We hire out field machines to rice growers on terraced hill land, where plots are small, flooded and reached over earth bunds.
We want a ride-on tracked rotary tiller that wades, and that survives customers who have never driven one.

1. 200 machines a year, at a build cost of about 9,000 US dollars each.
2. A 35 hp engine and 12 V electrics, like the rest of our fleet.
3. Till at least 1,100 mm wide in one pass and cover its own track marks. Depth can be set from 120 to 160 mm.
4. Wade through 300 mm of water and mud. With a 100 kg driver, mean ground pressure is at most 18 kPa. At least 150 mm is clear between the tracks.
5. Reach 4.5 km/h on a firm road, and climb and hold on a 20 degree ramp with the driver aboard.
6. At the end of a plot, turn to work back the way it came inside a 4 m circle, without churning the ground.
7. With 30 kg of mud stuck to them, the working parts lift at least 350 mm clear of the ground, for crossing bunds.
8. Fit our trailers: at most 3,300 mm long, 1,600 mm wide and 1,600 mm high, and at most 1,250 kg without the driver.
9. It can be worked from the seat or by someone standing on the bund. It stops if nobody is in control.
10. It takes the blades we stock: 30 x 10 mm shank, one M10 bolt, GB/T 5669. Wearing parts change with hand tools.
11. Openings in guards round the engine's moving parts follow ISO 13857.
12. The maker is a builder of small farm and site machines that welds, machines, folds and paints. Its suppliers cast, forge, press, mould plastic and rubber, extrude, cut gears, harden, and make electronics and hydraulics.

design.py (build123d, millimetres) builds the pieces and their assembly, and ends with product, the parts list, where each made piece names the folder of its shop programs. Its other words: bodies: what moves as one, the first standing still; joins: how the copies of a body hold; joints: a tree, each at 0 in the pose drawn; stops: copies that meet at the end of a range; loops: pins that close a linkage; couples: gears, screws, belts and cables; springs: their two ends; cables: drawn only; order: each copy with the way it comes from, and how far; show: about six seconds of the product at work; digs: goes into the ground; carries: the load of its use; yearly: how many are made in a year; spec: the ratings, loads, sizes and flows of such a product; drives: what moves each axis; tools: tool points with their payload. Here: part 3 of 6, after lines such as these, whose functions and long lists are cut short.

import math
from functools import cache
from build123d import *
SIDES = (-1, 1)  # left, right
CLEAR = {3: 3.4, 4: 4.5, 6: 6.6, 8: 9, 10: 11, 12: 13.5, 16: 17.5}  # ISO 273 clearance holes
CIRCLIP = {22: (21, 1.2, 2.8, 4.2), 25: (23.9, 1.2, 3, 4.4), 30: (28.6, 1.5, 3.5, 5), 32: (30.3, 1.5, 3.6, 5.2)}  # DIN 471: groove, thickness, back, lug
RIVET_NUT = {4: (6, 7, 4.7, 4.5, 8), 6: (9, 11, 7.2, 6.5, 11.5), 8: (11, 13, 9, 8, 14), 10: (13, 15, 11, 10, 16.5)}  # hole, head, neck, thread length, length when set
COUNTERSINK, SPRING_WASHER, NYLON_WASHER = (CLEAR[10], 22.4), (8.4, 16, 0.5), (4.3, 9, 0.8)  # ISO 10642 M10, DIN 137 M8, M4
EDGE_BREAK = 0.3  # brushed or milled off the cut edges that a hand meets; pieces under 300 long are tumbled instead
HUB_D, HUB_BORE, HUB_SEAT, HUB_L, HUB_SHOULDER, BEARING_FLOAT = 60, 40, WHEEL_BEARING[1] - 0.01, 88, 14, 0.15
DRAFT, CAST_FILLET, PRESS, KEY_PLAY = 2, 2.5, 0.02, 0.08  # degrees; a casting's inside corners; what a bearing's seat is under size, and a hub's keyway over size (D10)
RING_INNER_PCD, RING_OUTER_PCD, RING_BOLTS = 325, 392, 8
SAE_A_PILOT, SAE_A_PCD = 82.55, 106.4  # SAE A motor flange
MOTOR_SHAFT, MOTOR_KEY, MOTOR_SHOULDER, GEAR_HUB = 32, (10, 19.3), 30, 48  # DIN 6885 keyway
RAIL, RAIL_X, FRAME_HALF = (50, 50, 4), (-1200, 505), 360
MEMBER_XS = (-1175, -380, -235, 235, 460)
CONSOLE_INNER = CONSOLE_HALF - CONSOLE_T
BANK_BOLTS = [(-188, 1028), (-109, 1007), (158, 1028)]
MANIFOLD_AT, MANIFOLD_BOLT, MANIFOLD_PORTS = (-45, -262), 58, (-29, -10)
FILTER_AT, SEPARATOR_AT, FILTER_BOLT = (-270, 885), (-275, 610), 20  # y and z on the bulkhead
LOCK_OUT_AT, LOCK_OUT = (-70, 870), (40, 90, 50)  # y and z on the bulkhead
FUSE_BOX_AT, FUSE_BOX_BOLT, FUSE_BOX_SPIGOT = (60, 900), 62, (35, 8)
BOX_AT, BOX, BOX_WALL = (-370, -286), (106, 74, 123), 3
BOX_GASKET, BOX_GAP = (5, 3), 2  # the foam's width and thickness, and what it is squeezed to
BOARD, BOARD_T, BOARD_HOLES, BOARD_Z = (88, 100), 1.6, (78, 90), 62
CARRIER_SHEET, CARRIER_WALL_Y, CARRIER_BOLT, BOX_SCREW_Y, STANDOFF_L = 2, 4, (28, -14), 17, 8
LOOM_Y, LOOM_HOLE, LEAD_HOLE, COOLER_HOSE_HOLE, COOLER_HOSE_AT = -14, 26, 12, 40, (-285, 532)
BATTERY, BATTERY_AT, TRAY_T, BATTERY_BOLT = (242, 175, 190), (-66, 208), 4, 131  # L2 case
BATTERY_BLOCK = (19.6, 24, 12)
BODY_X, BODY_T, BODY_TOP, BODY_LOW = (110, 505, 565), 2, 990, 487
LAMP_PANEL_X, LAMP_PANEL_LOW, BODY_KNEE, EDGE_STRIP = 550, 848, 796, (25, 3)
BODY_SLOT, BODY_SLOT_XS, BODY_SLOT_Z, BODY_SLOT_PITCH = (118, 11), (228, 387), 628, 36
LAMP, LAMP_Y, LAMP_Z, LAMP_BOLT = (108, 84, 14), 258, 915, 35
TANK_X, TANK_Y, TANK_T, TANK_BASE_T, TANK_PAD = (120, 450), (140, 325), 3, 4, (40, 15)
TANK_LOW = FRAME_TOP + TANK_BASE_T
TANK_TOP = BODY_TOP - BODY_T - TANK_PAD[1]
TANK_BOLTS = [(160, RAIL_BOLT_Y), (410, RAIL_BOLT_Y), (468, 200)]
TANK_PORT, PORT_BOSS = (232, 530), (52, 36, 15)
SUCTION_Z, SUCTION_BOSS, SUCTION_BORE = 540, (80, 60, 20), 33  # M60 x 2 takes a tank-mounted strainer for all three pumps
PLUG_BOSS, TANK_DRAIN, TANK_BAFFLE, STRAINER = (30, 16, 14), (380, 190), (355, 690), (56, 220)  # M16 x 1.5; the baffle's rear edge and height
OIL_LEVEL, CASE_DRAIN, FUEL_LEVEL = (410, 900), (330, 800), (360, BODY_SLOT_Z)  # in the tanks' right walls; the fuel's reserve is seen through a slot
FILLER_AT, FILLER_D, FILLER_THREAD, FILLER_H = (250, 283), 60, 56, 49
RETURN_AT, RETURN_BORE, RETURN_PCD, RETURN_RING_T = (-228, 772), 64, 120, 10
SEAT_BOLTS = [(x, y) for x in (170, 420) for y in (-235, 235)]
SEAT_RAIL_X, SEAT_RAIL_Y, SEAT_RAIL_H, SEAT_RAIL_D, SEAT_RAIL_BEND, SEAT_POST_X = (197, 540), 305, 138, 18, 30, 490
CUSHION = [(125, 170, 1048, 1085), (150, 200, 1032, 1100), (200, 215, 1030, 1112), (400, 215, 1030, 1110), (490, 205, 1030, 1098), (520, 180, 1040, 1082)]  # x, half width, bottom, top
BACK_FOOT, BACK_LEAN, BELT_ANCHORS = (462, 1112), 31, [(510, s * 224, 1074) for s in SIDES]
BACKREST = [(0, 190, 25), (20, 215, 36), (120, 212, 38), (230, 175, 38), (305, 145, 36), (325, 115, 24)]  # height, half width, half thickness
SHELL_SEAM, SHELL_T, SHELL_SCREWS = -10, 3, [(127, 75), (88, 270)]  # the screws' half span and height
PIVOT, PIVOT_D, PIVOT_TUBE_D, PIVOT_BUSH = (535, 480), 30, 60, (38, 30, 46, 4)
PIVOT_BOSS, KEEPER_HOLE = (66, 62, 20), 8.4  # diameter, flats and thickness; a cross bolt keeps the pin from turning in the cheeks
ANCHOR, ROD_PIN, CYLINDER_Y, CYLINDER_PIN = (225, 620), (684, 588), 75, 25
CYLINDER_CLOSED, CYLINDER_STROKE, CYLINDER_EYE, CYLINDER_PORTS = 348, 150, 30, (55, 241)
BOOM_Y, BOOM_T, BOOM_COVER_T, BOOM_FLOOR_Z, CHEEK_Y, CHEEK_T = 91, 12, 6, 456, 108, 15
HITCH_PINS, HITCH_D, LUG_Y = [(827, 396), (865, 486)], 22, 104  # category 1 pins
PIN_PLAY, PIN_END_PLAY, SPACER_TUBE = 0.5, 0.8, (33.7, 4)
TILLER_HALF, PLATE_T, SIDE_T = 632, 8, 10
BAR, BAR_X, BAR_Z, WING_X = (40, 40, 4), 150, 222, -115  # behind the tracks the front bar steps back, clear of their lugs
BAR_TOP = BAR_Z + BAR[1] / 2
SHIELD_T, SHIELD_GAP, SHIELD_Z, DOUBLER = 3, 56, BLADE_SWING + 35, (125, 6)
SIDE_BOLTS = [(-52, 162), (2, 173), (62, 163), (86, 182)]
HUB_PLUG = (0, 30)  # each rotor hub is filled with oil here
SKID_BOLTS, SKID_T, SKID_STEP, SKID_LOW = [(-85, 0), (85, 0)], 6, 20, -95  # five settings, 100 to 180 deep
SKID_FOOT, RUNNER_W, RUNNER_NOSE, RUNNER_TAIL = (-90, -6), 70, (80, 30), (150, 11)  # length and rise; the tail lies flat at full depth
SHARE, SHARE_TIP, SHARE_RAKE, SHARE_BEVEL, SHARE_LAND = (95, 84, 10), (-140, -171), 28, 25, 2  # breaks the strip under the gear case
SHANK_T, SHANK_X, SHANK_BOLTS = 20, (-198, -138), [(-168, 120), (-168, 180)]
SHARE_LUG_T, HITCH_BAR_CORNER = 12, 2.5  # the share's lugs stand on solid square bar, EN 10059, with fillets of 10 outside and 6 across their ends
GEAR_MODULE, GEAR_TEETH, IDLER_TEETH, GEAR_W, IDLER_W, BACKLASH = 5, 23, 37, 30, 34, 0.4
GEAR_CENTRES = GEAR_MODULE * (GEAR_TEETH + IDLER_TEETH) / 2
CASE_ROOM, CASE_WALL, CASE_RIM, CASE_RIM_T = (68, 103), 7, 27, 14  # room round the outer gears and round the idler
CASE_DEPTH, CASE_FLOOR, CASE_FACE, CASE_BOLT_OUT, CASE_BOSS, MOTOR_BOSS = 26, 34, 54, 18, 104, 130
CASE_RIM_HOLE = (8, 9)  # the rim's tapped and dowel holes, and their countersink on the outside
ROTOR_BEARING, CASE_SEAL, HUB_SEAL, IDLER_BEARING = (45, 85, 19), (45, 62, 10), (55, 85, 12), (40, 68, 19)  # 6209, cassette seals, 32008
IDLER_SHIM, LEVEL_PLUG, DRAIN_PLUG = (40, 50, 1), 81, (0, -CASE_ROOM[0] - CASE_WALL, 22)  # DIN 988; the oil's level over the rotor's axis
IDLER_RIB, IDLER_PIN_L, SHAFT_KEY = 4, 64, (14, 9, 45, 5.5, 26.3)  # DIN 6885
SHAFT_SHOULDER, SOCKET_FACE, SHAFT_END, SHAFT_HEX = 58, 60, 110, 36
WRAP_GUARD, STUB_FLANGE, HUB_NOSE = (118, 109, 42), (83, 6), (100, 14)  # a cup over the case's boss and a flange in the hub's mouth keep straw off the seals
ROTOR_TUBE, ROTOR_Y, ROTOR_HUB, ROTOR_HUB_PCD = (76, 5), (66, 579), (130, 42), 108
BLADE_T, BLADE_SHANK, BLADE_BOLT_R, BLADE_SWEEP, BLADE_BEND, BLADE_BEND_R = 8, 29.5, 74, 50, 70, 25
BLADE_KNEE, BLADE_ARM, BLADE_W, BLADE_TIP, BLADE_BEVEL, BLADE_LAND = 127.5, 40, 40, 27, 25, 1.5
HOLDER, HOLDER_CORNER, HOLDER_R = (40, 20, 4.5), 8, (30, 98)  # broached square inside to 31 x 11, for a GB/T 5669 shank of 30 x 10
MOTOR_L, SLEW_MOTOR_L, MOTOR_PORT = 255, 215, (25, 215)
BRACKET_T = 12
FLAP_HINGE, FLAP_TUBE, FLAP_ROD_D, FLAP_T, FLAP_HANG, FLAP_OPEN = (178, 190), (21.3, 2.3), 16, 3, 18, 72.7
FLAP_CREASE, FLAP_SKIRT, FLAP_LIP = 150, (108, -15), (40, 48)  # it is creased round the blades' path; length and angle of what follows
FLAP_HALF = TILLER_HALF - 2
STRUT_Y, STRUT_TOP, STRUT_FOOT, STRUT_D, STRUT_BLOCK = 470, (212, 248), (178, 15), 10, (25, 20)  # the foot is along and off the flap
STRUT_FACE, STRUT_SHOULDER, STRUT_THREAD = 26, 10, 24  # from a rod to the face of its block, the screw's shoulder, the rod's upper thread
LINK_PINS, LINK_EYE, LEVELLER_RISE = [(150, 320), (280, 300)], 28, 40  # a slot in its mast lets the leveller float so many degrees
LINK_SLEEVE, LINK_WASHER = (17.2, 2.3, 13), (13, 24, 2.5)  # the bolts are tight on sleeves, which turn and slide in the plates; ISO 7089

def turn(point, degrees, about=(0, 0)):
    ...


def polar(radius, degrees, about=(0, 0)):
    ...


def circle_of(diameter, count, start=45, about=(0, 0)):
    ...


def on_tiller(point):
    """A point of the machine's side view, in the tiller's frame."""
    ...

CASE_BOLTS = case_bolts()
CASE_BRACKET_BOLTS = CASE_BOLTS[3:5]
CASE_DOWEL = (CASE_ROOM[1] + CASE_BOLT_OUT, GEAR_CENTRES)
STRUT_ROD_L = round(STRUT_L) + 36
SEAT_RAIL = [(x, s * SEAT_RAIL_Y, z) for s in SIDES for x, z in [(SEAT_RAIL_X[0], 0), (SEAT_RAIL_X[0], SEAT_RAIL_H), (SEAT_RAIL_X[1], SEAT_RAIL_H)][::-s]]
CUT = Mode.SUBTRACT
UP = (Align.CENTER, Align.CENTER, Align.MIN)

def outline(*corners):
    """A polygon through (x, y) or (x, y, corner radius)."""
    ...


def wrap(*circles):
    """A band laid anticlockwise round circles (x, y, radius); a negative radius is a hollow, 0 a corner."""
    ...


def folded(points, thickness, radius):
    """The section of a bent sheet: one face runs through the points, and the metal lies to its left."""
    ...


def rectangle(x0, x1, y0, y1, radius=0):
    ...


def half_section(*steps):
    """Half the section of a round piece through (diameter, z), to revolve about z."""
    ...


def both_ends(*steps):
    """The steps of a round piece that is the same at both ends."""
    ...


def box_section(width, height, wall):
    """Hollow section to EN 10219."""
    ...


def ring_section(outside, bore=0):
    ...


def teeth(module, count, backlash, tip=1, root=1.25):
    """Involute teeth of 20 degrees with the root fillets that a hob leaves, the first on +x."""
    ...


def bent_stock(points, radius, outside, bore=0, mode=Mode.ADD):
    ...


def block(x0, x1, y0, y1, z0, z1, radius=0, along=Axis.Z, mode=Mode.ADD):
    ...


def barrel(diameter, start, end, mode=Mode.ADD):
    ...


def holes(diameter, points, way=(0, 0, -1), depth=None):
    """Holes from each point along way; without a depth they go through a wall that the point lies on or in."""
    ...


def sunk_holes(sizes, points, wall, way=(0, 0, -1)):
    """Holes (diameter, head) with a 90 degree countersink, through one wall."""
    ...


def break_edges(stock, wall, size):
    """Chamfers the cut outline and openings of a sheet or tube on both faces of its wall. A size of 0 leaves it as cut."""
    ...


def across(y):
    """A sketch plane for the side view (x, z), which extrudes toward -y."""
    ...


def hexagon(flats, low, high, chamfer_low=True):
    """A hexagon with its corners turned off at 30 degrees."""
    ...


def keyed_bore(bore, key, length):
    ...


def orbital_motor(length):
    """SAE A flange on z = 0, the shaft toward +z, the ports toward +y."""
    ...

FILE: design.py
@cache
def make_valve_bank():  # hangs behind the arm cover
    (front, z), (middle, low), (back, _) = BANK_BOLTS
    with BuildPart() as bank:
        block(front - 14, back + 14, -CONSOLE_INNER, 15 - CONSOLE_INNER, z - 14, z + 14)
        block(middle - 10, middle + 10, -CONSOLE_INNER, 15 - CONSOLE_INNER, low - 10, z)
        block(-175, 60, 6 - CONSOLE_INNER, -235, 1005, 1075, 4)
        for k in range(5):
            barrel(36, (-150 + 46 * k, -240, 1045), (-150 + 46 * k, -185, 1045))  # coils
        holes(8, [(x, -CONSOLE_INNER, z) for x, z in BANK_BOLTS], (0, 1, 0), 15)
    return bank.part


@cache
def make_manifold():
    with BuildPart() as manifold:
        block(-73, 73, -38, 38, 0, 78, 6, Axis.Y)
        for x, z in ((-40, 28), (0, 24), (42, 50)):
            barrel(22, (x, -38, z), (x, -50, z))  # cartridges
        for y in MANIFOLD_PORTS:
            extrude(Plane.YZ.offset(73) * outline(*circle_of(18, 6, 30, (y, 55))), 7)  # hose nuts
        barrel(30, (50, 20, 78), (50, 20, 120))  # the float valve's coil
        holes(6, [(s * MANIFOLD_BOLT, 0, 0) for s in SIDES], (0, 0, 1), 16)
    return manifold.part


@cache
def make_safety_valve():  # the bulkhead lies at x = 0
    deep, wide, high = LOCK_OUT
    with BuildPart() as valve:
        block(0, deep, -wide / 2, wide / 2, -high / 2, high / 2, 3, Axis.X)
        for s in SIDES:
            barrel(36, (deep / 2 + 1, s * 22, high / 2), (deep / 2 + 1, s * 22, high / 2 + 55))  # coils
        holes(6, [(0, s * FILTER_BOLT, 0) for s in SIDES], (1, 0, 0), 12)
    return valve.part


def panel_body(behind):
    """The collar, M22 x 1.5 neck and contact block of a part in a 22 mm panel hole."""
    revolve(half_section((0, -behind), (19, -behind), (19, -14), (22, -14), (22, 0), (30, 0), (30, 8), (0, 8)), Axis.Z)


@cache
def make_stop_button():
    with BuildPart() as button:
        panel_body(45)
        revolve(half_section((0, 8), (20, 8), (20, 20), (40, 20), (40, 34, 6), (0, 38)), Axis.Z)
    return button.part


@cache
def make_key_switch():
    with BuildPart() as switch:
        panel_body(45)
        block(-12, 12, -1.5, 1.5, 8, 38, 6, Axis.Y)
    return switch.part


@cache
def make_selector():
    with BuildPart() as switch:
        panel_body(45)
        barrel(22, (0, 0, 8), (0, 0, 14))
        block(-4, 4, -11, 20, 12, 30, 3)
    return switch.part


@cache
def make_battery_isolator():
    with BuildPart() as isolator:
        panel_body(45)
        barrel(14, (0, 0, 8), (0, 0, 24))
        block(-12, 34, -5, 5, 22, 36, 4)
    return isolator.part


@cache
def make_main_breaker():
    with BuildPart() as breaker:
        panel_body(45)
        barrel(12, (0, 0, 8), (0, 0, 18))
    return breaker.part


@cache
def make_warning_lamp():
    with BuildPart() as lamp:
        panel_body(45)
        revolve(half_section((0, 8), (24, 8), (24, 14, 4), (0, 14)), Axis.Z)
    return lamp.part


@cache
def make_throttle():
    with BuildPart() as throttle:
        panel_body(40)
        barrel(7, (0, 0, 8), (0, 0, 50))
        revolve(half_section((0, 42), (12, 42), (14, 62, 4), (0, 62)), Axis.Z)
    return throttle.part


@cache
def make_panel_nut():
    with BuildPart() as nut:
        hexagon(28, 0, 6)
        holes(22, [(0, 0, 0)])
    return nut.part


@cache
def make_fuse_box():
    with BuildPart() as box:
        block(-52, 52, -36, 36, 0, 38, 6)
        block(-FUSE_BOX_BOLT - 10, FUSE_BOX_BOLT + 10, -12, 12, 0, 4, 6)
        barrel(FUSE_BOX_SPIGOT[0], (0, 0, -FUSE_BOX_SPIGOT[1]), (0, 0, 0))  # the loom leaves through it
        holes(CLEAR[6], circle_of(2 * FUSE_BOX_BOLT, 2, 0))
    return box.part


def box_form(inset):
    """The moulded cover's outside, or the room inside it."""
    x, y = BOX[0] / 2 - inset, BOX[1] / 2 - inset
    with BuildPart() as form:
        extrude(rectangle(-x, x, -y, y, 13 - inset), BOX[2] - inset, taper=1)
        fillet(form.edges().group_by(Axis.Z)[-1], 8 - inset)
    return form.part


@cache
def make_control_box():
    with BuildPart() as box:
        add(box_form(0))
        add(box_form(BOX_WALL), mode=CUT)
        holes(CLEAR[4], [(s * CARRIER_BOLT[0], BOX_SCREW_Y, BOX[2]) for s in SIDES])
    return box.part


@cache
def make_box_gasket():
    (wide, thick), x, y = BOX_GASKET, BOX[0] / 2 + 1, BOX[1] / 2 + 1
    with BuildPart() as gasket:
        with BuildSketch():
            add(rectangle(-x, x, -y, y, 14))
            add(rectangle(wide - x, x - wide, wide - y, y - wide, 14 - wide), mode=CUT)
        extrude(amount=thick)
    return gasket.part


@cache
def make_board_carrier():
    top = BOX_GAP + BOX[2] - BOX_WALL
    with BuildPart() as carrier:
        extrude(Plane.YZ * folded([(-30, 0), (CARRIER_WALL_Y + CARRIER_SHEET, 0), (CARRIER_WALL_Y + CARRIER_SHEET, top - CARRIER_SHEET), (26, top - CARRIER_SHEET)], CARRIER_SHEET, CARRIER_SHEET), 42, both=True)
        holes(CLEAR[6], [(s * CARRIER_BOLT[0], CARRIER_BOLT[1], 0) for s in SIDES], (0, 0, 1), CARRIER_SHEET)
        holes(LOOM_HOLE, [(0, LOOM_Y, 0)], (0, 0, 1), CARRIER_SHEET)
        sunk_holes(RIVET_NUT[4], [(s * CARRIER_BOLT[0], BOX_SCREW_Y, top) for s in SIDES], CARRIER_SHEET)
        holes(4.2, [(s * BOARD_HOLES[0] / 2, CARRIER_WALL_Y, BOARD_Z + t * BOARD_HOLES[1] / 2) for s in SIDES for t in SIDES], (0, 1, 0), CARRIER_SHEET)
    return carrier.part


@cache
def make_controller_board():
    with BuildPart() as board:
        extrude(rectangle(-BOARD[0] / 2, BOARD[0] / 2, -BOARD[1] / 2, BOARD[1] / 2, 2), BOARD_T)
        holes(3.2, [(s * BOARD_HOLES[0] / 2, t * BOARD_HOLES[1] / 2) for s in SIDES for t in SIDES])
    return board.part


@cache
def make_receiver():
    with BuildPart() as receiver:
        block(-24, 24, 0, 15, -14, 14, 3, Axis.Y)
        barrel(4, (16, 8, 14), (16, 8, 38))
    return receiver.part

@cache
def make_battery():
    x, y, high = BATTERY[0] / 2, BATTERY[1] / 2, BATTERY[2]
    with BuildPart() as battery:
        block(-x, x, -y, y, 0, high, 6, Axis.X)
        for s in SIDES:
            block(s * (x - 50), s * x, -y, 50 - y, high - 22, high, mode=CUT)
            barrel(18, (s * (x - 25), 25 - y, high - 22), (s * (x - 25), 25 - y, high - 3))
    return battery.part


@cache
def make_battery_tray():
    front = MEMBER_XS[2] - 10 - BATTERY_AT[0]
    with BuildPart() as tray:
        extrude(Plane.YZ.offset(front) * folded([(-BATTERY[1] / 2 - 15, 35), (-BATTERY[1] / 2 - 15, 0), (CONSOLE_INNER - 4 - BATTERY_AT[1], 0)], TRAY_T, 5), BATTERY_BOLT + 16 - front)
        holes(CLEAR[8], [(s * BATTERY_BOLT, 0, 0) for s in SIDES])
        socket_x, socket_y = polar(RING_OUTER_PCD / 2, 67.5)  # a socket reaches two of the deck's bolts
        holes(30, [(-socket_x - BATTERY_AT[0], socket_y - BATTERY_AT[1])])
        block(socket_x - BATTERY_AT[0] - 15, BATTERY[0], socket_y - BATTERY_AT[1] - 15, socket_y - BATTERY_AT[1] + 14, 0, TRAY_T, 6, mode=CUT)
    return tray.part


@cache
def make_battery_block():
    long, wide, high = BATTERY_BLOCK
    with BuildPart() as stop:
        extrude(rectangle(-long / 2, long / 2, -wide / 2, wide / 2, 2), high)
        holes(8, [(0, 0, 0)])
    return stop.part


@cache
def make_battery_clamp():
    with BuildPart() as clamp:
        extrude(rectangle(-BATTERY_BOLT - 14, BATTERY_BOLT + 14, -15, 15, 6), TRAY_T)
        side = BATTERY[1] / 2 + 0.2
        extrude(Plane.YZ * folded([(-side, -30), (-side, 0), (side, 0), (side, -30)], TRAY_T, 5), 20, both=True)
        holes(CLEAR[8], circle_of(2 * BATTERY_BOLT, 2, 0))
    return clamp.part


# Rear body, tanks and seat
@cache
def make_rear_body(edge=EDGE_BREAK):
    front, back, tail = BODY_X
    with BuildPart() as body:
        extrude(Plane.YZ.offset(front) * folded([(FRAME_HALF, BODY_LOW), (FRAME_HALF, BODY_TOP), (-FRAME_HALF, BODY_TOP), (-FRAME_HALF, BODY_LOW)], BODY_T, 4), tail - front)
        with BuildSketch(Plane.XZ):
            add(outline((back, BODY_LOW), (tail, BODY_LOW), (tail, LAMP_PANEL_LOW), (tail - 10, LAMP_PANEL_LOW - 2), (back, BODY_KNEE)))
            with Locations([(x, BODY_SLOT_Z + k * BODY_SLOT_PITCH) for x in BODY_SLOT_XS for k in range(4)]):
                SlotOverall(*BODY_SLOT)
        extrude(amount=FRAME_HALF, both=True, mode=CUT)
        holes(FILLER_D + 14, [(FILLER_AT[0], s * FILLER_AT[1], BODY_TOP) for s in SIDES])
        holes(CLEAR[10], [(x, y, BODY_TOP) for x, y in SEAT_BOLTS])
        holes(CLEAR[8], [(x, s * SEAT_RAIL_Y, BODY_TOP) for x in (SEAT_RAIL_X[0], SEAT_POST_X) for s in SIDES])
        holes(LEAD_HOLE, [(SEAT_BOLTS[2][0], 0, BODY_TOP)])  # for the seat switch's lead
        break_edges(body, BODY_T, edge)
    return body.part


@cache
def make_edge_strip(edge=EDGE_BREAK):  # stiffens a rear edge of the body
    with BuildPart() as strip:
        extrude(rectangle(BODY_X[1] - EDGE_STRIP[0], BODY_X[1], BODY_LOW + 8, BODY_KNEE), EDGE_STRIP[1] / 2, both=True)
        break_edges(strip, EDGE_STRIP[1], edge)
    return strip.part


@cache
def make_lamp_panel(edge=EDGE_BREAK):
    half, back = FRAME_HALF - BODY_T, LAMP_PANEL_X
    with BuildPart() as panel:
        extrude(Plane.XZ * folded([(back - 28, LAMP_PANEL_LOW), (back, LAMP_PANEL_LOW), (back, BODY_TOP - BODY_T)], BODY_T, BODY_T), half, both=True)
        fillet(panel.edges().filter_by(Axis.X).group_by(Axis.Z)[-1], 4)
        holes(CLEAR[6], [(back, s * LAMP_Y + t * LAMP_BOLT, LAMP_Z) for s in SIDES for t in SIDES], (1, 0, 0))
        holes(14, [(back, s * LAMP_Y, LAMP_Z) for s in SIDES], (1, 0, 0))
        break_edges(panel, BODY_T, edge)
    return panel.part


@cache
def make_lamp():
    x, y, deep = LAMP[0] / 2, LAMP[1] / 2, LAMP[2]
    with BuildPart() as lamp:
        block(-x, x, -y, y, 0, deep, 16)
        block(6 - x, x - 6, 6 - y, y - 6, deep - 4, deep + 4, 11)
        chamfer(lamp.edges().group_by(Axis.Z)[-1], 3)
        barrel(13, (0, 0, -8), (0, 0, 0))  # cable gland
        holes(6, circle_of(2 * LAMP_BOLT, 2, 0), (0, 0, 1), 11)
    return lamp.part


TANK = (TANK_X[1] - TANK_X[0], TANK_Y[1] - TANK_Y[0], TANK_TOP - TANK_T - TANK_LOW)
TANK_MID = (sum(TANK_X) / 2, sum(TANK_Y) / 2)


def tank_shell(*ports):
    """An end wall and a side wall, about the middle of the tank's floor; two of them close it."""
    x, y = TANK[0] / 2, TANK[1] / 2
    extrude(folded([(x, TANK_T - y), (x, y), (-x, y)], TANK_T, TANK_T), TANK[2])
    for at in ports:
        holes(PLUG_BOSS[1] + 1, [(at[0] - TANK_MID[0], y, at[1] - TANK_LOW)], (0, 1, 0))


@cache
def make_tank_front():
    with BuildPart() as shell:
        tank_shell()
        holes(PORT_BOSS[1], [(TANK[0] / 2, 0, TANK_PORT[1] - TANK_LOW)], (1, 0, 0))
    return shell.part


@cache
def make_oil_tank_front():
    with BuildPart() as shell:
        tank_shell()
        holes(SUCTION_BOSS[1], [(TANK[0] / 2, 0, SUCTION_Z - TANK_LOW)], (1, 0, 0))
    return shell.part


@cache
def make_fuel_tank_back(edge=EDGE_BREAK):
    with BuildPart() as shell:
        tank_shell(FUEL_LEVEL)
        break_edges(shell, TANK_T, edge)
    return shell.part


@cache
def make_oil_tank_back(edge=EDGE_BREAK):
    with BuildPart() as shell:
        tank_shell(OIL_LEVEL, CASE_DRAIN)
        holes(RETURN_BORE, [(TANK[0] / 2, RETURN_AT[0] + TANK_MID[1], RETURN_AT[1] - TANK_LOW)], (1, 0, 0))
        break_edges(shell, TANK_T, edge)
    return shell.part


@cache
def make_tank_base(edge=EDGE_BREAK):
    with BuildPart() as base:
        extrude(rectangle(TANK_X[0] - 6, TANK_BOLTS[2][0] + 14, TANK_Y[0] - 6, FRAME_HALF - 4, 6), TANK_BASE_T / 2, both=True)
        holes(CLEAR[8], TANK_BOLTS)
        holes(PLUG_BOSS[1] + 1, [TANK_DRAIN])
        break_edges(base, TANK_BASE_T, edge)
    return base.part


@cache
def make_tank_baffle():  # the returning oil goes the length of the tank and back before it is drawn in again
    front, half = TANK_X[0] + TANK_T, TANK[1] / 2 - TANK_T
    with BuildPart() as baffle:
        extrude(outline((front + 8, -half), (TANK_BAFFLE[0], -half), (TANK_BAFFLE[0], half), (front + 8, half), (front, half - 8), (front, 8 - half)), TANK_T)  # air rises past its corners
    return baffle.part


@cache
def make_tank_lid():
    with BuildPart() as lid:
        extrude(rectangle(*TANK_X, *TANK_Y, 3), TANK_T / 2, both=True)
        holes(FILLER_D - 12, [FILLER_AT])
    return lid.part


@cache
def make_tank_pad():
    half = TANK_PAD[0] / 2
    with BuildPart() as pad:
        extrude(rectangle(-half, half, -half, half, 6), TANK_PAD[1])
        holes(10, [(0, 0, 0)])
    return pad.part


@cache
def make_filler_neck():  # M56 x 2
    with BuildPart() as neck:
        revolve(half_section((FILLER_D - 14, 0), (FILLER_D, 0), (FILLER_D, FILLER_H - 22), (FILLER_THREAD - 3, FILLER_H - 22), (FILLER_THREAD - 3, FILLER_H - 18), (FILLER_THREAD, FILLER_H - 18),
                             (FILLER_THREAD, FILLER_H - 1.5), (FILLER_THREAD - 3, FILLER_H), (FILLER_D - 14, FILLER_H)), Axis.Z)
    return neck.part


@cache
def make_filler_cap():  # it seats on the neck at z = 0
    with BuildPart() as cap:
        revolve(half_section((0, 0), (FILLER_THREAD, 0), (FILLER_THREAD, -17), (FILLER_D + 3, -17), (FILLER_D + 3, -28), (FILLER_D + 10, -28), (FILLER_D + 10, 8, 4), (0, 8)), Axis.Z)
        holes(8, [(x, y, 9) for x, y in circle_of(FILLER_D + 15, 12)], depth=28)
    return cap.part


@cache
def make_port_boss():  # M36 x 2
    with BuildPart() as boss:
        extrude(ring_section(*PORT_BOSS[:2]), PORT_BOSS[2])
    return boss.part


@cache
def make_suction_boss():  # M60 x 2
    with BuildPart() as boss:
        extrude(ring_section(*SUCTION_BOSS[:2]), SUCTION_BOSS[2])
    return boss.part


def port_fitting(boss, flats):
    """The stud and hexagon of what screws into a port boss."""
    barrel(boss[1], (0, 0, 1 - boss[2]), (0, 0, 0))
    hexagon(flats, 0, 10, chamfer_low=False)


@cache
def make_suction_fitting():
    with BuildPart() as fitting:
        port_fitting(SUCTION_BOSS, 70)
        barrel(54, (0, 0, 14), (0, 0, 50))  # the hose's ferrule
        barrel(38, (0, 0, 10), (0, 0, 14))
        barrel(STRAINER[0], (0, 0, -STRAINER[1]), (0, 0, 0))
        holes(SUCTION_BORE, [(0, 0, 50)], depth=50 + STRAINER[1])
    return fitting.part


@cache
def make_fuel_cock():
    with BuildPart() as cock:
        port_fitting(PORT_BOSS, 46)
        barrel(22, (0, 0, 10), (0, 0, 34))
        barrel(9, (0, 0, 23), (-32, 0, 23))
        barrel(10, (0, 0, 23), (0, 20, 23))
        block(-6, 30, 18, 24, 18, 28, 2, Axis.Y)
        holes(5, [(0, 0, 23)], depth=40)
        holes(5, [(0, 0, 23)], (-1, 0, 0), 32)
    return cock.part


@cache
def make_plug_boss():
    with BuildPart() as boss:
        extrude(ring_section(*PLUG_BOSS[:2]), PLUG_BOSS[2])
    return boss.part


def boss_fitting(flats, high):
    """The stud, collar and hexagon of what screws into a plug boss."""
    revolve(half_section((0, -12), (PLUG_BOSS[1], -12), (PLUG_BOSS[1], 0), (21, 0), (21, 3), (0, 3)), Axis.Z)
    hexagon(flats, 3, high, chamfer_low=False)


@cache
def make_tank_plug():  # DIN 910
    with BuildPart() as plug:
        boss_fitting(17, 9)
    return plug.part


@cache
def make_sight_glass():
    with BuildPart() as glass:
        boss_fitting(19, 8)
        holes(12, [(0, 0, 8)], depth=2)
        holes(11, [(0, 0, 3)], depth=15)
    return glass.part


@cache
def make_drain_fitting():
    with BuildPart() as fitting:
        boss_fitting(22, 10)
        barrel(20, (0, 0, 10), (0, 0, 32))  # the hose's ferrule
        holes(10, [(0, 0, 32)], depth=44)
    return fitting.part


@cache
def make_filter_ring():
    with BuildPart() as ring:
        extrude(ring_section(RETURN_PCD + 22, RETURN_BORE), RETURN_RING_T)
        holes(6, circle_of(RETURN_PCD, 4))
    return ring.part


@cache
def make_return_filter():
    with BuildPart() as head:
        revolve(half_section((0, -230), (RETURN_BORE - 4, -230), (RETURN_BORE - 4, 0), (RETURN_PCD + 18, 0), (RETURN_PCD + 18, 10), (72, 10), (72, 34), (96, 42), (96, 88), (0, 88)), Axis.Z)
        barrel(44, (0, 0, 62), (62, 0, 62))  # inlet
        barrel(22, (0, 0, 62), (0, -64, 62))  # clogging gauge
        holes(CLEAR[6], circle_of(RETURN_PCD, 4), (0, 0, 1), 10)
    return head.part


@cache
def make_filter_cap():
    with BuildPart() as cap:
        revolve(half_section((0, 88), (88, 88), (88, 104, 5), (40, 110), (0, 110)), Axis.Z)
        for x, y in circle_of(92, 6, 30):
            barrel(20, (x, y, 88), (x, y, 102))
        hexagon(26, 108, 120, chamfer_low=False)
    return cap.part


def padding(half_width, low, high):
    return rectangle(-half_width, half_width, low, high, 0.42 * (high - low))


BACK = Plane((BACK_FOOT[0], 0, BACK_FOOT[1]), x_dir=(0, 1, 0), z_dir=(math.sin(math.radians(BACK_LEAN)), 0, math.cos(math.radians(BACK_LEAN))))


@cache
def make_seat_cushion():
    with BuildPart() as cushion:
        loft([Plane.YZ.offset(x) * padding(half, low, high) for x, half, low, high in CUSHION])
    return cushion.part


def backrest(out, keep):
    loft([BACK.offset(up + 18) * padding(half + out, -thick - out, thick + out) for up, half, thick in BACKREST])
    split(bisect_by=Plane(BACK.from_local_coords((0, SHELL_SEAM, 0)), z_dir=BACK.y_dir), keep=keep)


@cache
def make_seat_back():
    with BuildPart() as back:
        backrest(0, Keep.TOP)
    return back.part


@cache
def make_seat_shell():
    face = -BACKREST[2][2] - SHELL_T
    with BuildPart() as shell:
        backrest(SHELL_T, Keep.BOTTOM)
        for half, up in SHELL_SCREWS:
            for s in SIDES:
                barrel(11, *[BACK.from_local_coords((s * half, face + y, up)) for y in (10, -7)])  # screw heads
    return shell.part


@cache
def make_seat_frame():
    with BuildPart() as frame:
        block(185, 480, -160, 160, BODY_TOP + 24, CUSHION[2][2], 30)  # pan
        for s in SIDES:
            block(186, 450, s * 150, s * 185, BODY_TOP, BODY_TOP + 26)  # slides
            extrude(across(s * 221) * wrap((450, 1030, 22), (498, 1075, 30), (500, 1170, 20), (430, 1075, 25)), 3, both=True)  # hinge plates of the back
            barrel(18, (500, s * 224, 1170), (500, s * 229, 1170))  # its bolt
            barrel(30, (470, s * 130, BODY_TOP + 22), (470, s * 220, BODY_TOP + 22))
        for x, y in SEAT_BOLTS:
            block(x - 18, x + 22, math.copysign(150, y), y + math.copysign(16, y), BODY_TOP, BODY_TOP + 5, 6)
        holes(CLEAR[10], [(x, y, BODY_TOP) for x, y in SEAT_BOLTS], (0, 0, 1), 5)
        for s, anchor in zip(SIDES, BELT_ANCHORS):
            barrel(24, anchor, Vector(anchor) - (0, 12 * s, 0))
            holes(10, [anchor], (0, -s, 0), 12)
        add([make_seat_cushion(), make_seat_back(), make_seat_shell()], mode=CUT)
    return frame.part


def belt_half(side, *edge):
    """Webbing that hangs behind the seat from an anchor plate."""
    extrude(Plane.YZ.offset(BODY_X[2] + 2) * folded(edge, 32, 30), 4)
    x, y, z = BELT_ANCHORS[side]
    block(x - 14, BODY_X[2] + 6, y, y + 6 * SIDES[side], z - 14, z + 14)
    holes(CLEAR[10], [(x, y, z)], (0, 1, 0))


@cache
def make_seat_belt():
    with BuildPart() as belt:
        belt_half(0, (-232, 1062), (-75, 925), (40, 925), (110, 1010), (110, 1045))
    return belt.part


@cache
def make_belt_buckle():
    with BuildPart() as buckle:
        belt_half(1, (215, 1090), (135, 985), (135, 940))
        block(BODY_X[2] + 1, BODY_X[2] + 19, 128, 174, 890, 950, 6, Axis.X)
    return buckle.part


@cache
def make_seat_rail():
    with BuildPart() as rail:
        bent_stock(SEAT_RAIL, SEAT_RAIL_BEND, SEAT_RAIL_D)
        holes(8, [SEAT_RAIL[0], SEAT_RAIL[-1]], (0, 0, 1), 18)
    return rail.part


@cache
def make_rail_post():
    with BuildPart() as post:
        barrel(SEAT_RAIL_D - 2, (0, 0, 0), (0, 0, SEAT_RAIL_H - SEAT_RAIL_D / 2))
        holes(8, [(0, 0, 0)], (0, 0, 1), 18)
    return post.part


# Lift
def cylinder_eye(x, way):
    barrel(50, (x, -CYLINDER_EYE / 2, 0), (x, CYLINDER_EYE / 2, 0))
    block(x, x + way * 29, -CYLINDER_EYE / 2, CYLINDER_EYE / 2, -20, 20)
    holes(CYLINDER_PIN + 0.2, [(x, 0, 0)], (0, 1, 0))


@cache
def make_cylinder_barrel():
    front, gland = CYLINDER_CLOSED - 47, 91 + CYLINDER_STROKE
    with BuildPart() as tube:
        barrel(60, (29, 0, 0), (front, 0, 0))
        chamfer(tube.edges().filter_by(GeomType.CIRCLE), 2)
        for x in CYLINDER_PORTS:
            barrel(25, (x, 0, 0), (x, 0, 40))  # G 3/8 ports
        barrel(50, (51, 0, 0), (gland, 0, 0), CUT)
        barrel(30.1, (gland - 1, 0, 0), (front, 0, 0), CUT)
        cylinder_eye(0, 1)
    return tube.part


@cache
def make_cylinder_rod():
    with BuildPart() as rod:
        barrel(49.9, (51, 0, 0), (91, 0, 0))
        barrel(30, (51, 0, 0), (CYLINDER_CLOSED - 27, 0, 0))
        cylinder_eye(CYLINDER_CLOSED, -1)
    return rod.part


def pin(diameter, grip):
    """A headed pin with a DIN 471 groove; the head bears on z = 0."""
    groove, clip = CIRCLIP[diameter][:2]
    shank, start = diameter - 0.05, -grip - PIN_END_PLAY
    revolve(half_section((0, 6), (diameter + 7, 6), (diameter + 9, 5), (diameter + 9, 0), (shank, 0), (shank, start), (groove, start), (groove, start - clip - 0.1), (shank, start - clip - 0.1),
                         (shank, start - 5), (shank - 2, start - 6), (0, start - 6)), Axis.Z)


CHEEK_OUT, BOOM_OUT, LUG_OUT = CHEEK_Y + CHEEK_T, BOOM_Y + BOOM_T, LUG_Y + BOOM_T
PIVOT_END, PIVOT_SEAT = BOOM_OUT + 0.5, 28


@cache
def make_pivot_pin():
    with BuildPart() as part:
        pin(PIVOT_D, 2 * CHEEK_OUT + PIVOT_BOSS[2])
        holes(KEEPER_HOLE, [(0, 0, -PIVOT_BOSS[2] / 2)], (0, 1, 0))
    return part.part


@cache
def make_anchor_pin():
    with BuildPart() as part:
        pin(CYLINDER_PIN, 2 * CHEEK_OUT)
    return part.part


@cache
def make_rod_pin():
    with BuildPart() as part:
        pin(CYLINDER_PIN, 2 * BOOM_OUT)
    return part.part


@cache
def make_hitch_pin():
    with BuildPart() as part:
        pin(HITCH_D, 2 * LUG_OUT)
    return part.part


@cache
def make_pin_spacer():
    with BuildPart() as spacer:
        extrude(ring_section(SPACER_TUBE[0], SPACER_TUBE[0] - 2 * SPACER_TUBE[1]), (CHEEK_Y - CYLINDER_Y - CYLINDER_EYE / 2) / 2 - 1, both=True)
    return spacer.part


@cache
def make_boom_plate(edge=EDGE_BREAK):
    with BuildPart() as plate:
        extrude(wrap((*PIVOT, 44), (740, 397, -50), (*HITCH_PINS[0], 30), (*HITCH_PINS[1], 30), (879, 597, -60), (761, 613, 20), (ROD_PIN[0] - 2, ROD_PIN[1] + 8, 32), (585, 569, -40)), BOOM_T / 2, both=True)
        holes(PIVOT_TUBE_D + 0.4, [PIVOT])
        holes(CYLINDER_PIN + PIN_PLAY, [ROD_PIN])
        holes(HITCH_D + PIN_PLAY, HITCH_PINS)
        break_edges(plate, BOOM_T, edge)
    return plate.part


@cache
def make_boom_top():
    with BuildPart() as cover:
        extrude(folded([(820, 448), (802, 510), (PIVOT[0] + 27, 510)], BOOM_COVER_T, 12), BOOM_Y, both=True)
    return cover.part


@cache
def make_boom_bottom():
    with BuildPart() as cover:
        extrude(rectangle(PIVOT[0] + 27, 800, -BOOM_Y, BOOM_Y), BOOM_COVER_T)
    return cover.part


@cache
def make_pivot_tube():  # its H7 seats are bored in line after welding
    seat, end = PIVOT_BUSH[0], PIVOT_END
    with BuildPart() as tube:
        revolve(half_section(*both_ends((PIVOT_BUSH[0] - 4, end - PIVOT_SEAT), (seat, end - PIVOT_SEAT), (seat, end - 0.6), (seat + 1.2, end), (PIVOT_TUBE_D - 1, end), (PIVOT_TUBE_D, end - 0.5))), Axis.Z)
        barrel(8, (0, 0, 0), (0, PIVOT_TUBE_D / 2, 0), CUT)  # M8 x 1 for the grease nipple
    return tube.part


# Tiller frame. Flat pieces are drawn in the tiller's side view.
@cache
def make_tiller_bar():
    with BuildPart() as bar:
        extrude(box_section(*BAR), TILLER_HALF, both=True)
    return bar.part


@cache
def make_hitch_bar():  # the middle of the front bar, which carries the share
    x, z = BAR[0] / 2, BAR[1] / 2
    with BuildPart() as bar:
        extrude(rectangle(-x, x, -z, z, HITCH_BAR_CORNER), LUG_Y, both=True)
    return bar.part


@cache
def make_wing_bar():  # an end of the front bar
    with BuildPart() as bar:
        extrude(box_section(*BAR), (TILLER_HALF - LUG_OUT) / 2, both=True)
    return bar.part


@cache
def make_rotor_shield():
    front, back = WING_X + BAR[0] / 2, BAR_X - BAR[0] / 2
    with BuildPart() as shield:
        extrude(rectangle(front, back, SHIELD_GAP, TILLER_HALF), SHIELD_T / 2, both=True)
        block(front - 10, front + 4, 0, LUG_OUT + 6, -SHIELD_T, SHIELD_T, 3, mode=CUT)  # clears the hitch lug
        block(CASE_BRACKET_BOLTS[0][0] - 13, back + 10, 0, SHIELD_GAP + 24, -SHIELD_T, SHIELD_T, 6, mode=CUT)  # lets the bracket bolt in
    return shield.part


@cache
def make_bar_doubler():  # on the back of the rear bar, round a lug of the leveller
    long, thick = DOUBLER
    with BuildPart() as plate:
        extrude(rectangle(-long / 2, long / 2, -BAR[1] / 2, BAR[1] / 2, 4), thick)
        block(-PLATE_T / 2 - 0.25, PLATE_T / 2 + 0.25, -8, BAR[1], 0, thick, mode=CUT)
    return plate.part


@cache
def make_end_plate(edge=EDGE_BREAK):
    front, back = -BAR_X - BAR[0] / 2 - 2, FLAP_HINGE[0] + 20
    with BuildPart() as plate:
        extrude(outline((front, 142, 10), (back - 60, 130, 30), (back, 158, 25), (back, 208, 10), (back - 24, BAR_TOP + 4, 8), (front, BAR_TOP + 4, 6)), PLATE_T / 2, both=True)
        holes(CLEAR[10], SIDE_BOLTS)
        holes(FLAP_ROD_D + PIN_PLAY, [FLAP_HINGE])
        break_edges(plate, PLATE_T, edge)
    return plate.part


def side_plate(s):
    """The hub's screws are sunk in its outer face, so that the skid slides over them."""
    extrude(outline((-158, 50, 20), (-45, -72, 40), (50, -72, 40), (165, 50, 20), (150, 198, 10), (-152, 198, 10)), SIDE_T / 2, both=True)
    holes(8, [HUB_PLUG])  # M8 x 1
    holes(10, [*SIDE_BOLTS, *[(x, z + k * SKID_STEP) for x, z in SKID_BOLTS for k in (0, 2)]])
    sunk_holes(COUNTERSINK, [(x, z, -s * SIDE_T / 2) for x, z in circle_of(ROTOR_HUB_PCD, 4)], SIDE_T, (0, 0, s))


@cache
def make_left_side_plate(edge=EDGE_BREAK):
    with BuildPart() as plate:
        side_plate(-1)
        break_edges(plate, SIDE_T, edge)
    return plate.part


@cache
def make_right_side_plate(edge=EDGE_BREAK):
    with BuildPart() as plate:
        side_plate(1)
        break_edges(plate, SIDE_T, edge)
    return plate.part


def skid():
    """The depth skid of the left side: an apron with a foot for the runner bent outward along its lower edge."""
    (front, z), (back, _), (toe, heel), low = *SKID_BOLTS, SKID_FOOT, SKID_LOW + SKID_T
    extrude(Plane.YZ.offset(toe) * folded([(low, 50), (low, 0), (low + 30, 0)], SKID_T, 9), heel - toe)
    extrude(outline((front - 20, z + 16, 8), (front - 20, z - 52, 10), (toe, low + 22), (heel, low + 22), (back + 20, z - 56, 10), (back + 20, z + 16, 8)), SKID_T)
    holes(CLEAR[10], [(x, z - k * SKID_STEP) for x, z in SKID_BOLTS for k in range(3)])


@cache
def make_left_skid():
    with BuildPart() as part:
        skid()
    return part.part


@cache
def make_right_skid():
    with BuildPart() as part:
        skid()
        mirror(about=Plane.XY, mode=Mode.REPLACE)
    return part.part


@cache
def make_skid_runner(edge=EDGE_BREAK):
    toe, knee = (SKID_FOOT[0] - 12, SKID_LOW), (0, SKID_LOW)
    with BuildPart() as runner:
        extrude(folded([polar(RUNNER_NOSE[0], 180 - RUNNER_NOSE[1], toe), toe, knee, polar(*RUNNER_TAIL, knee)], SKID_T, 12), RUNNER_W / 2, both=True)
        break_edges(runner, SKID_T, edge)
    return runner.part


def on_share(point):
    """A point along and over the share, in the tiller's frame."""
    return turn((SHARE_TIP[0] + point[0], SHARE_TIP[1] + point[1]), SHARE_RAKE, SHARE_TIP)


@cache
def make_share_lug():
    (front, back), low, face = SHANK_X, BAR_Z - BAR[1] / 2, -BAR_X - BAR[0] / 2
    with BuildPart() as lug:
        extrude(outline((front, SHANK_BOLTS[0][1] - 22, 12), (back, SHANK_BOLTS[0][1] - 22, 12), (back, low), (face, low), (face, BAR_TOP - 8), (face - 8, BAR_TOP - 8), (front, low, 12)), SHARE_LUG_T / 2, both=True)
        holes(12.2, SHANK_BOLTS)
    return lug.part


@cache
def make_share_shank(edge=EDGE_BREAK):
    (front, back), top, knee = SHANK_X, BAR_Z - BAR[1] / 2 - 2, SHANK_BOLTS[0][1] - 40
    with BuildPart() as shank:
        extrude(outline((front, top, 6), (front, knee - 20, 200), on_share((30, SHARE[2])), on_share((SHARE[0] - 8, SHARE[2])), (back, knee, 140), (back, top, 6)), SHANK_T / 2, both=True)
        holes(12.2, SHANK_BOLTS)
        break_edges(shank, SHANK_T, edge)
    return shank.part


def share_blank():
    long, wide, thick = SHARE
    extrude(outline((0, -wide / 2), (long, -wide / 2, 10), (long, wide / 2, 10), (0, wide / 2)), thick)


@cache
def make_share():  # x runs back from its edge
    rise = SHARE[2] - SHARE_LAND
    with BuildPart() as share:
        share_blank()
        extrude(Plane.XZ * outline((0, SHARE_LAND), (rise / math.tan(math.radians(SHARE_BEVEL)), SHARE[2]), (0, SHARE[2])), SHARE[1], both=True, mode=CUT)
    return share.part


@cache
def make_hitch_lug():  # its foot joins the hitch bar to a wing bar
    low, high = (on_tiller(p) for p in HITCH_PINS)
    front, back, under = -BAR_X - BAR[0] / 2 + 8, WING_X + BAR[0] / 2 - 8, BAR_Z - BAR[1] / 2 + 8
    with BuildPart() as lug:
        extrude(wrap((*low, 30), (front, under, 11), (back, under, 11), (back, BAR_TOP - 4, 11), (*high, 30)), BOOM_T / 2, both=True)
        holes(HITCH_D + PIN_PLAY, [low, high])
    return lug.part


def case_bracket(*top):
    """Stands on a bar, and takes two of the gear case's rim bolts."""
    (x0, z0), (x1, z1) = CASE_BRACKET_BOLTS
    inner = BAR_X - BAR[0] / 2
    extrude(outline((x0 - 5, z0 - 18, 4), (inner, z0 - 18), (inner, BAR_TOP), (inner + BAR[0] - 6, BAR_TOP), *top, (x1 - 12.5, z1 + 18, 6)), BRACKET_T / 2, both=True)
    holes(CLEAR[8], CASE_BRACKET_BOLTS)


@cache
def make_front_case_bracket():
    with BuildPart() as bracket:
        case_bracket((BAR_X - 22, CASE_BRACKET_BOLTS[1][1] + 18, 10))
    return bracket.part


@cache
def make_rear_case_bracket():
    x, z = LINK_PINS[0]
    with BuildPart() as bracket:
        case_bracket((x + 24, z + 22, 20), (x - 26, z + 22, 12))
        holes(LINK_SLEEVE[0] + PIN_PLAY, [LINK_PINS[0]])
    return bracket.part


@cache
def make_reflector():
    with BuildPart() as reflector:
        block(0, 4, -50, 50, -12, 12, 3, Axis.X)
    return reflector.part


# Gear case and rotor
def case_outline(out):
    low, mid = (r + out for r in CASE_ROOM)
    return wrap((0, 0, low), (0, GEAR_CENTRES, mid), (0, 2 * GEAR_CENTRES, low), (0, GEAR_CENTRES, mid))


def case_hollow(stock, below):
    """The room for the gears, from below the joint face; a core forms it."""
    lean, seat = math.tan(math.radians(DRAFT)), IDLER_RIB / 2 + IDLER_BEARING[2] + IDLER_SHIM[2] - stock
    with BuildPart() as room:
        extrude(Pos(0, 0, -below) * case_outline(1 + below * lean), CASE_DEPTH + below, taper=DRAFT)
        fillet(room.edges().group_by(Axis.Z)[-1], CAST_FILLET)
        with Locations((0, GEAR_CENTRES, seat)):
            Cone(26 - stock * lean, 26 + (CASE_DEPTH - seat - stock) * lean, CASE_DEPTH - seat, align=UP, mode=CUT)
    return room.part


def case_casting(stock=0):
    """Half the gear case as it leaves the sand; it parts at the joint face, z = 0."""
    lean = 2 * math.tan(math.radians(DRAFT))
    with BuildPart() as case:
        extrude(Pos(0, 0, -stock) * case_outline(CASE_RIM + 1 + stock * lean / 2), CASE_RIM_T + stock, taper=DRAFT)
        extrude(case_outline(CASE_WALL + 1), CASE_FLOOR, taper=DRAFT)
        fillet(case.faces().filter_by(Plane.XY).sort_by(Axis.Z)[1].inner_wires()[0].edges(), CAST_FILLET)
        for y, diameter, high in ((0, CASE_BOSS, CASE_FACE + stock), (GEAR_CENTRES, 64, CASE_FLOOR + 8), (2 * GEAR_CENTRES, MOTOR_BOSS, CASE_FACE + stock)):
            with Locations((0, y, CASE_FLOOR - 1)):
                Cone(diameter / 2 + lean * (high - CASE_FLOOR + 1) / 2, diameter / 2, high - CASE_FLOOR + 1, align=UP)
        fillet([e for e in case.edges().filter_by(GeomType.CIRCLE) if e.is_closed and math.isclose(e.center().Z, CASE_FLOOR)], CAST_FILLET)
        add(case_hollow(stock, stock), mode=CUT)
    return case.part


@cache
def make_gear_case():
    top = (0, 2 * GEAR_CENTRES)
    with BuildPart() as case:
        add(case_casting())
        chamfer(case.edges().group_by(Axis.Z)[-1], EDGE_BREAK)
        holes(ROTOR_BEARING[1] - PRESS, [(0, 0, 0)], (0, 0, 1), GEAR_HUB / 2 + ROTOR_BEARING[2] + BEARING_FLOAT)
        holes(10, [(0, LEVEL_PLUG, CASE_FLOOR)], depth=CASE_FLOOR - CASE_DEPTH + 1)  # M10 x 1
        holes(10, [Vector(DRAIN_PLUG) - (0, 1, 0)], (0, 1, 0), CASE_WALL + 6)
        holes(CASE_SEAL[1], [(0, 0, 0)], (0, 0, 1), 60)
        holes(IDLER_BEARING[0], [(0, GEAR_CENTRES, 0)], (0, 0, 1), IDLER_PIN_L / 2 + 0.1)
        holes(SAE_A_PILOT + 0.05, [(*top, 0)], (0, 0, 1), 60)
        holes(12, [(x, y, CASE_FACE) for x, y in circle_of(SAE_A_PCD, 4, about=top)], depth=CASE_FACE - CASE_DEPTH + 1)
        sunk_holes(CASE_RIM_HOLE, [(-x, y, CASE_RIM_T) for x, y in CASE_BOLTS], CASE_RIM_T)
        holes(CLEAR[8], CASE_BOLTS, (0, 0, 1), CASE_RIM_T)
        sunk_holes(CASE_RIM_HOLE, [(s * CASE_DOWEL[0], CASE_DOWEL[1], CASE_RIM_T) for s in SIDES], CASE_RIM_T)
    return case.part


@cache
def make_taper_plug(size):  # DIN 906
    with BuildPart() as plug:
        revolve(half_section((0, 0), (size, 0), (size, -7.5), (size - 1, -8), (0, -8)), Axis.Z)
        with BuildSketch():
            RegularPolygon(size / 4, 6, major_radius=False)
        extrude(amount=-4, mode=CUT)
    return plug.part


@cache
def make_case_cap():
    with BuildPart() as cap:
        revolve(half_section((0, -6), (SAE_A_PILOT - 1, -6), (SAE_A_PILOT, -5.5), (SAE_A_PILOT, 0), (130, 0), (130, 11), (128, 12), (0, 12)), Axis.Z)
        holes(CLEAR[12], circle_of(SAE_A_PCD, 4))
        holes(16, [(0, 26, 0)])  # M16 x 1.5 for the filler
    return cap.part


@cache
def make_breather():
    with BuildPart() as breather:
        barrel(16, (0, 0, -10), (0, 0, 0))
        hexagon(22, 0, 8, chamfer_low=False)
        bent_stock([(0, 0, 4), (0, 0, 76), (0, 20, 76)], 12, 14)
        add(Pos(0, 16, 76) * Rot(-90, 0, 0) * Solid.revolve(half_section((0, 0), (36, 0), (36, 26, 10), (0, 26)), 360, Axis.Z))
    return breather.part


def drive_gear(bore, key):
    extrude(teeth(GEAR_MODULE, GEAR_TEETH, BACKLASH), GEAR_W / 2, both=True)
    revolve(half_section(*both_ends((0, GEAR_HUB / 2), (bore + 11, GEAR_HUB / 2), (bore + 11, GEAR_HUB / 2 - 2), (70, GEAR_HUB / 2 - 2), (70, GEAR_W / 2 - 1))), Axis.Z)
    keyed_bore(bore, key, GEAR_HUB)


@cache
def make_input_gear():
    with BuildPart() as gear:
        drive_gear(MOTOR_SHAFT, MOTOR_KEY)
    return gear.part


@cache
def make_output_gear():
    with BuildPart() as gear:
        drive_gear(ROTOR_BEARING[0], (SHAFT_KEY[0], SHAFT_KEY[4]))
    return gear.part

@cache
def make_idler_gear():
    seat, face = IDLER_BEARING[1] - 2 * PRESS, IDLER_W / 2
    with BuildPart() as gear:
        extrude(teeth(GEAR_MODULE, IDLER_TEETH, BACKLASH), face, both=True)
        revolve(half_section(*both_ends((0, face), (seat + 1.2, face), (seat, face - 0.6), (seat, IDLER_RIB / 2), (seat - 7, IDLER_RIB / 2))), Axis.Z, mode=CUT)
    return gear.part


@cache
def make_idler_pin():
    with BuildPart() as part:
        Cylinder(IDLER_BEARING[0] / 2 - 0.005, IDLER_PIN_L)
        chamfer(part.edges().filter_by(GeomType.CIRCLE), 1)
    return part.part


@cache
def make_output_shaft():
    seat = ROTOR_BEARING[0]
    with BuildPart() as shaft:
        revolve(half_section(*both_ends((0, SHAFT_SHOULDER), (seat - 3, SHAFT_SHOULDER), (seat + 0.01, SHAFT_SHOULDER - 2))), Axis.Z)
        extrude(outline(*circle_of(SHAFT_HEX / math.cos(math.pi / 6), 6, 0)), SHAFT_END, both=True)
        with BuildSketch(Plane.YZ.offset(seat / 2 - SHAFT_KEY[3])):
            SlotOverall(SHAFT_KEY[2], SHAFT_KEY[0], rotation=90)
        extrude(amount=SHAFT_KEY[1], mode=CUT)
    return shaft.part


@cache
def make_rotor_motor():
    with BuildPart() as motor:
        orbital_motor(MOTOR_L)
        holes(21, [(s * MOTOR_PORT[0], 62, -MOTOR_PORT[1]) for s in SIDES], (0, -1, 0), 15)  # G 1/2
    return motor.part


@cache
def make_hose_elbow():
    with BuildPart() as elbow:
        barrel(21, (0, 0, -13), (0, 0, 0))
        hexagon(27, 0, 22, chamfer_low=False)
        bent_stock([(0, 0, 20), (0, 0, 68), (0, 70, 68)], 34, 17)
        barrel(26, (0, 55, 68), (0, 95, 68))  # the hose's ferrule
    return elbow.part


@cache
def make_rotor_tube():
    with BuildPart() as tube:
        extrude(Pos(0, 0, ROTOR_Y[0]) * ring_section(ROTOR_TUBE[0], ROTOR_TUBE[0] - 2 * ROTOR_TUBE[1]), ROTOR_Y[1] - ROTOR_Y[0])
    return tube.part


ROTOR_SPIGOT = ROTOR_TUBE[0] - 2 * ROTOR_TUBE[1] - 0.4
HUB_FACE = TILLER_HALF - SIDE_T - ROTOR_HUB[1]
HUB_SEAL_FACE = ROTOR_Y[1] + STUB_FLANGE[1] + 2
HUB_BEARING_FACE = HUB_SEAL_FACE + HUB_SEAL[2] + 1


@cache
def make_rotor_socket():
    outside, bore, rim = WRAP_GUARD
    with BuildPart() as socket:
        revolve(half_section((0, SOCKET_FACE), (bore, SOCKET_FACE), (bore, rim), (outside, rim), (outside, ROTOR_Y[0]), (ROTOR_SPIGOT, ROTOR_Y[0]), (ROTOR_SPIGOT, SHAFT_END - 1), (ROTOR_SPIGOT - 2, SHAFT_END), (0, SHAFT_END)), Axis.Z)
        extrude(outline(*circle_of((SHAFT_HEX + 0.2) / math.cos(math.pi / 6), 6, 0)), SHAFT_END, mode=CUT)
    return socket.part


@cache
def make_rotor_stub():
    start, seat, journal, (flange, thick) = ROTOR_Y[1], HUB_BEARING_FACE, ROTOR_BEARING[0] + 0.01, STUB_FLANGE
    end = seat + ROTOR_BEARING[2] + 1
    with BuildPart() as stub:
        revolve(half_section((0, start - 25), (ROTOR_SPIGOT - 2, start - 25), (ROTOR_SPIGOT, start - 24), (ROTOR_SPIGOT, start), (flange, start), (flange, start + thick), (HUB_SEAL[0], start + thick),
                             (HUB_SEAL[0], seat - 0.8), (HUB_SEAL[0] - 1.2, seat), (journal, seat), (journal, end - 1), (journal - 2, end), (0, end)), Axis.Z)
    return stub.part


@cache
def make_rotor_hub():
    outside, long = ROTOR_HUB
    seat, floor = ROTOR_BEARING[1] - PRESS, HUB_BEARING_FACE + ROTOR_BEARING[2] - HUB_FACE
    with BuildPart() as hub:
        revolve(half_section((seat + 1.2, 0), (HUB_NOSE[0], 0), HUB_NOSE, (outside - 4, HUB_NOSE[1]), (outside, HUB_NOSE[1] + 2), (outside, long), (seat - 9, long), (seat - 9, floor), (seat, floor), (seat, 0.6)), Axis.Z)
        holes(10, [(x, y, long) for x, y in circle_of(ROTOR_HUB_PCD, 4)], depth=21)
    return hub.part


@cache
def make_blade_holder():  # x runs out from the rotor's axis
    with BuildPart() as holder:
        extrude(Plane.YZ.offset(HOLDER_R[0]) * Face(rectangle(-HOLDER[0] / 2, HOLDER[0] / 2, -HOLDER[1] / 2, HOLDER[1] / 2, HOLDER_CORNER).outer_wire(),
                                                    [rectangle(HOLDER[2] - HOLDER[0] / 2, HOLDER[0] / 2 - HOLDER[2], HOLDER[2] - HOLDER[1] / 2, HOLDER[1] / 2 - HOLDER[2]).outer_wire()]), HOLDER_R[1] - HOLDER_R[0])
        holes(ROTOR_TUBE[0], [(0, 0, 0)])
        holes(10.5, [(BLADE_BOLT_R, 0, 0)], depth=HOLDER[1])
        holes(17, [(BLADE_BOLT_R, 0, 0)], (0, 0, 1), HOLDER[1])  # the screw's head bears on the blade
    return holder.part


BLADE_ARM_PLANE = Pos(BLADE_KNEE, 0, 0) * Rot(0, 0, -BLADE_SWEEP)  # x runs along the swept arm; the cutting edge is toward +y


def blade_facets():
    """Where the wheel grinds the cutting edge: planes on the blade's outer face, along the arm, round the bend and along the tip."""
    axis = BLADE_ARM_PLANE * Pos(BLADE_ARM, 0, -BLADE_T / 2 - BLADE_BEND_R)
    return [axis * Rot(0, angle, 0) * Pos(0, BLADE_W / 2, BLADE_BEND_R + BLADE_T) for angle in (0, BLADE_BEND / 2, BLADE_BEND)]


def blade_blank():
    half, wide, root = BLADE_SHANK / 2, BLADE_W / 2, ROTOR_TUBE[0] / 2 + 4
    arm = lambda x, y: turn((BLADE_KNEE + x, y), -BLADE_SWEEP, (BLADE_KNEE, 0))
    corner = lambda y, side: arm((side * half - y * math.cos(math.radians(BLADE_SWEEP))) / -math.sin(math.radians(BLADE_SWEEP)), y)
    extrude(outline((root, -half), (*corner(-wide, -1), 20), arm(BLADE_ARM, -wide), arm(BLADE_ARM, wide), (*corner(wide, 1), 40), (root, half)), BLADE_T / 2, both=True)
    leg = (BLADE_BEND_R + BLADE_T) * math.tan(math.radians(BLADE_BEND / 2))
    knee = (BLADE_ARM + leg, BLADE_T / 2)
    extrude(BLADE_ARM_PLANE * (Plane.XZ * folded([polar(leg + BLADE_TIP, -BLADE_BEND, knee), knee, (BLADE_ARM - 1, BLADE_T / 2)], BLADE_T, BLADE_BEND_R)), wide, both=True)
    holes(10.5, [(BLADE_BOLT_R, 0, 0)])


def blade():
    blade_blank()
    drop = BLADE_T - BLADE_LAND
    wedge = outline((1, -drop - math.tan(math.radians(BLADE_BEVEL))), (1, 1), (-(drop + 1) / math.tan(math.radians(BLADE_BEVEL)), 1))
    for facet in blade_facets():
        extrude(facet * (Plane.YZ * wedge), BLADE_ARM + 20, both=True, mode=CUT)


@cache
def make_right_blade():
    with BuildPart() as part:
        blade()
    return part.part


@cache
def make_left_blade():
    with BuildPart() as part:
        blade()
        mirror(about=Plane.XY, mode=Mode.REPLACE)
    return part.part


# Flap: x runs down it from the hinge, y off its back
FLAP_BACK = (FLAP_CREASE, FLAP_T / 2)


@cache
def make_flap(edge=EDGE_BREAK):
    hem = polar(*FLAP_SKIRT, FLAP_BACK)
    with BuildPart() as flap:
        extrude(folded([polar(*FLAP_LIP, hem), hem, FLAP_BACK, (FLAP_TUBE[0] / 2, FLAP_T / 2)], FLAP_T, 4), FLAP_HALF, both=True)
        break_edges(flap, FLAP_T, edge)
    return flap.part


@cache
def make_flap_tube():
    with BuildPart() as tube:
        extrude(ring_section(FLAP_TUBE[0], FLAP_TUBE[0] - 2 * FLAP_TUBE[1]), FLAP_HALF + 1, both=True)
    return tube.part


@cache
def make_hinge_rod():
    with BuildPart() as rod:
        extrude(ring_section(FLAP_ROD_D), TILLER_HALF + PLATE_T + 22, both=True)
    return rod.part


@cache
def make_flap_lug():
    with BuildPart() as lug:
        extrude(wrap(*[(*polar(down, FLAP_SKIRT[1], FLAP_BACK), 0) for down in (2, 62)], (*STRUT_FOOT, 15)), PLATE_T / 2, both=True)
        holes(10.2, [STRUT_FOOT])
    return lug.part


@cache
def make_bar_lug():  # carries a flap rod or an arm of the leveller
    back = BAR_X + BAR[0] / 2
    with BuildPart() as lug:
        extrude(wrap((back - 32, BAR_TOP, 0), (back, BAR_TOP, 0), (back, BAR_Z - 8, 0), (*STRUT_TOP, 16), (back - 24, BAR_TOP + 10, 6)), PLATE_T / 2, both=True)
        holes(10.2, [STRUT_TOP])
    return lug.part


def strut_block(bore):
    """The rod runs along x; the shoulder screw goes into the face at z = 0."""
    wide, thick = STRUT_BLOCK
    block(-thick / 2, thick / 2, -wide / 2, wide / 2, 0, STRUT_FACE + 10)
    holes(8, [(0, 0, 0)], (0, 0, 1), 18)
    holes(bore, [(0, 0, STRUT_FACE)], (1, 0, 0))


@cache
def make_rod_foot():
    with BuildPart() as foot:
        strut_block(STRUT_D)
    return foot.part


@cache
def make_rod_guide():
    with BuildPart() as guide:
        strut_block(STRUT_D + 0.5)
    return guide.part


@cache
def make_flap_rod():
    with BuildPart() as rod:
        barrel(STRUT_D, (0, 0, 0), (0, 0, STRUT_ROD_L))
    return rod.part
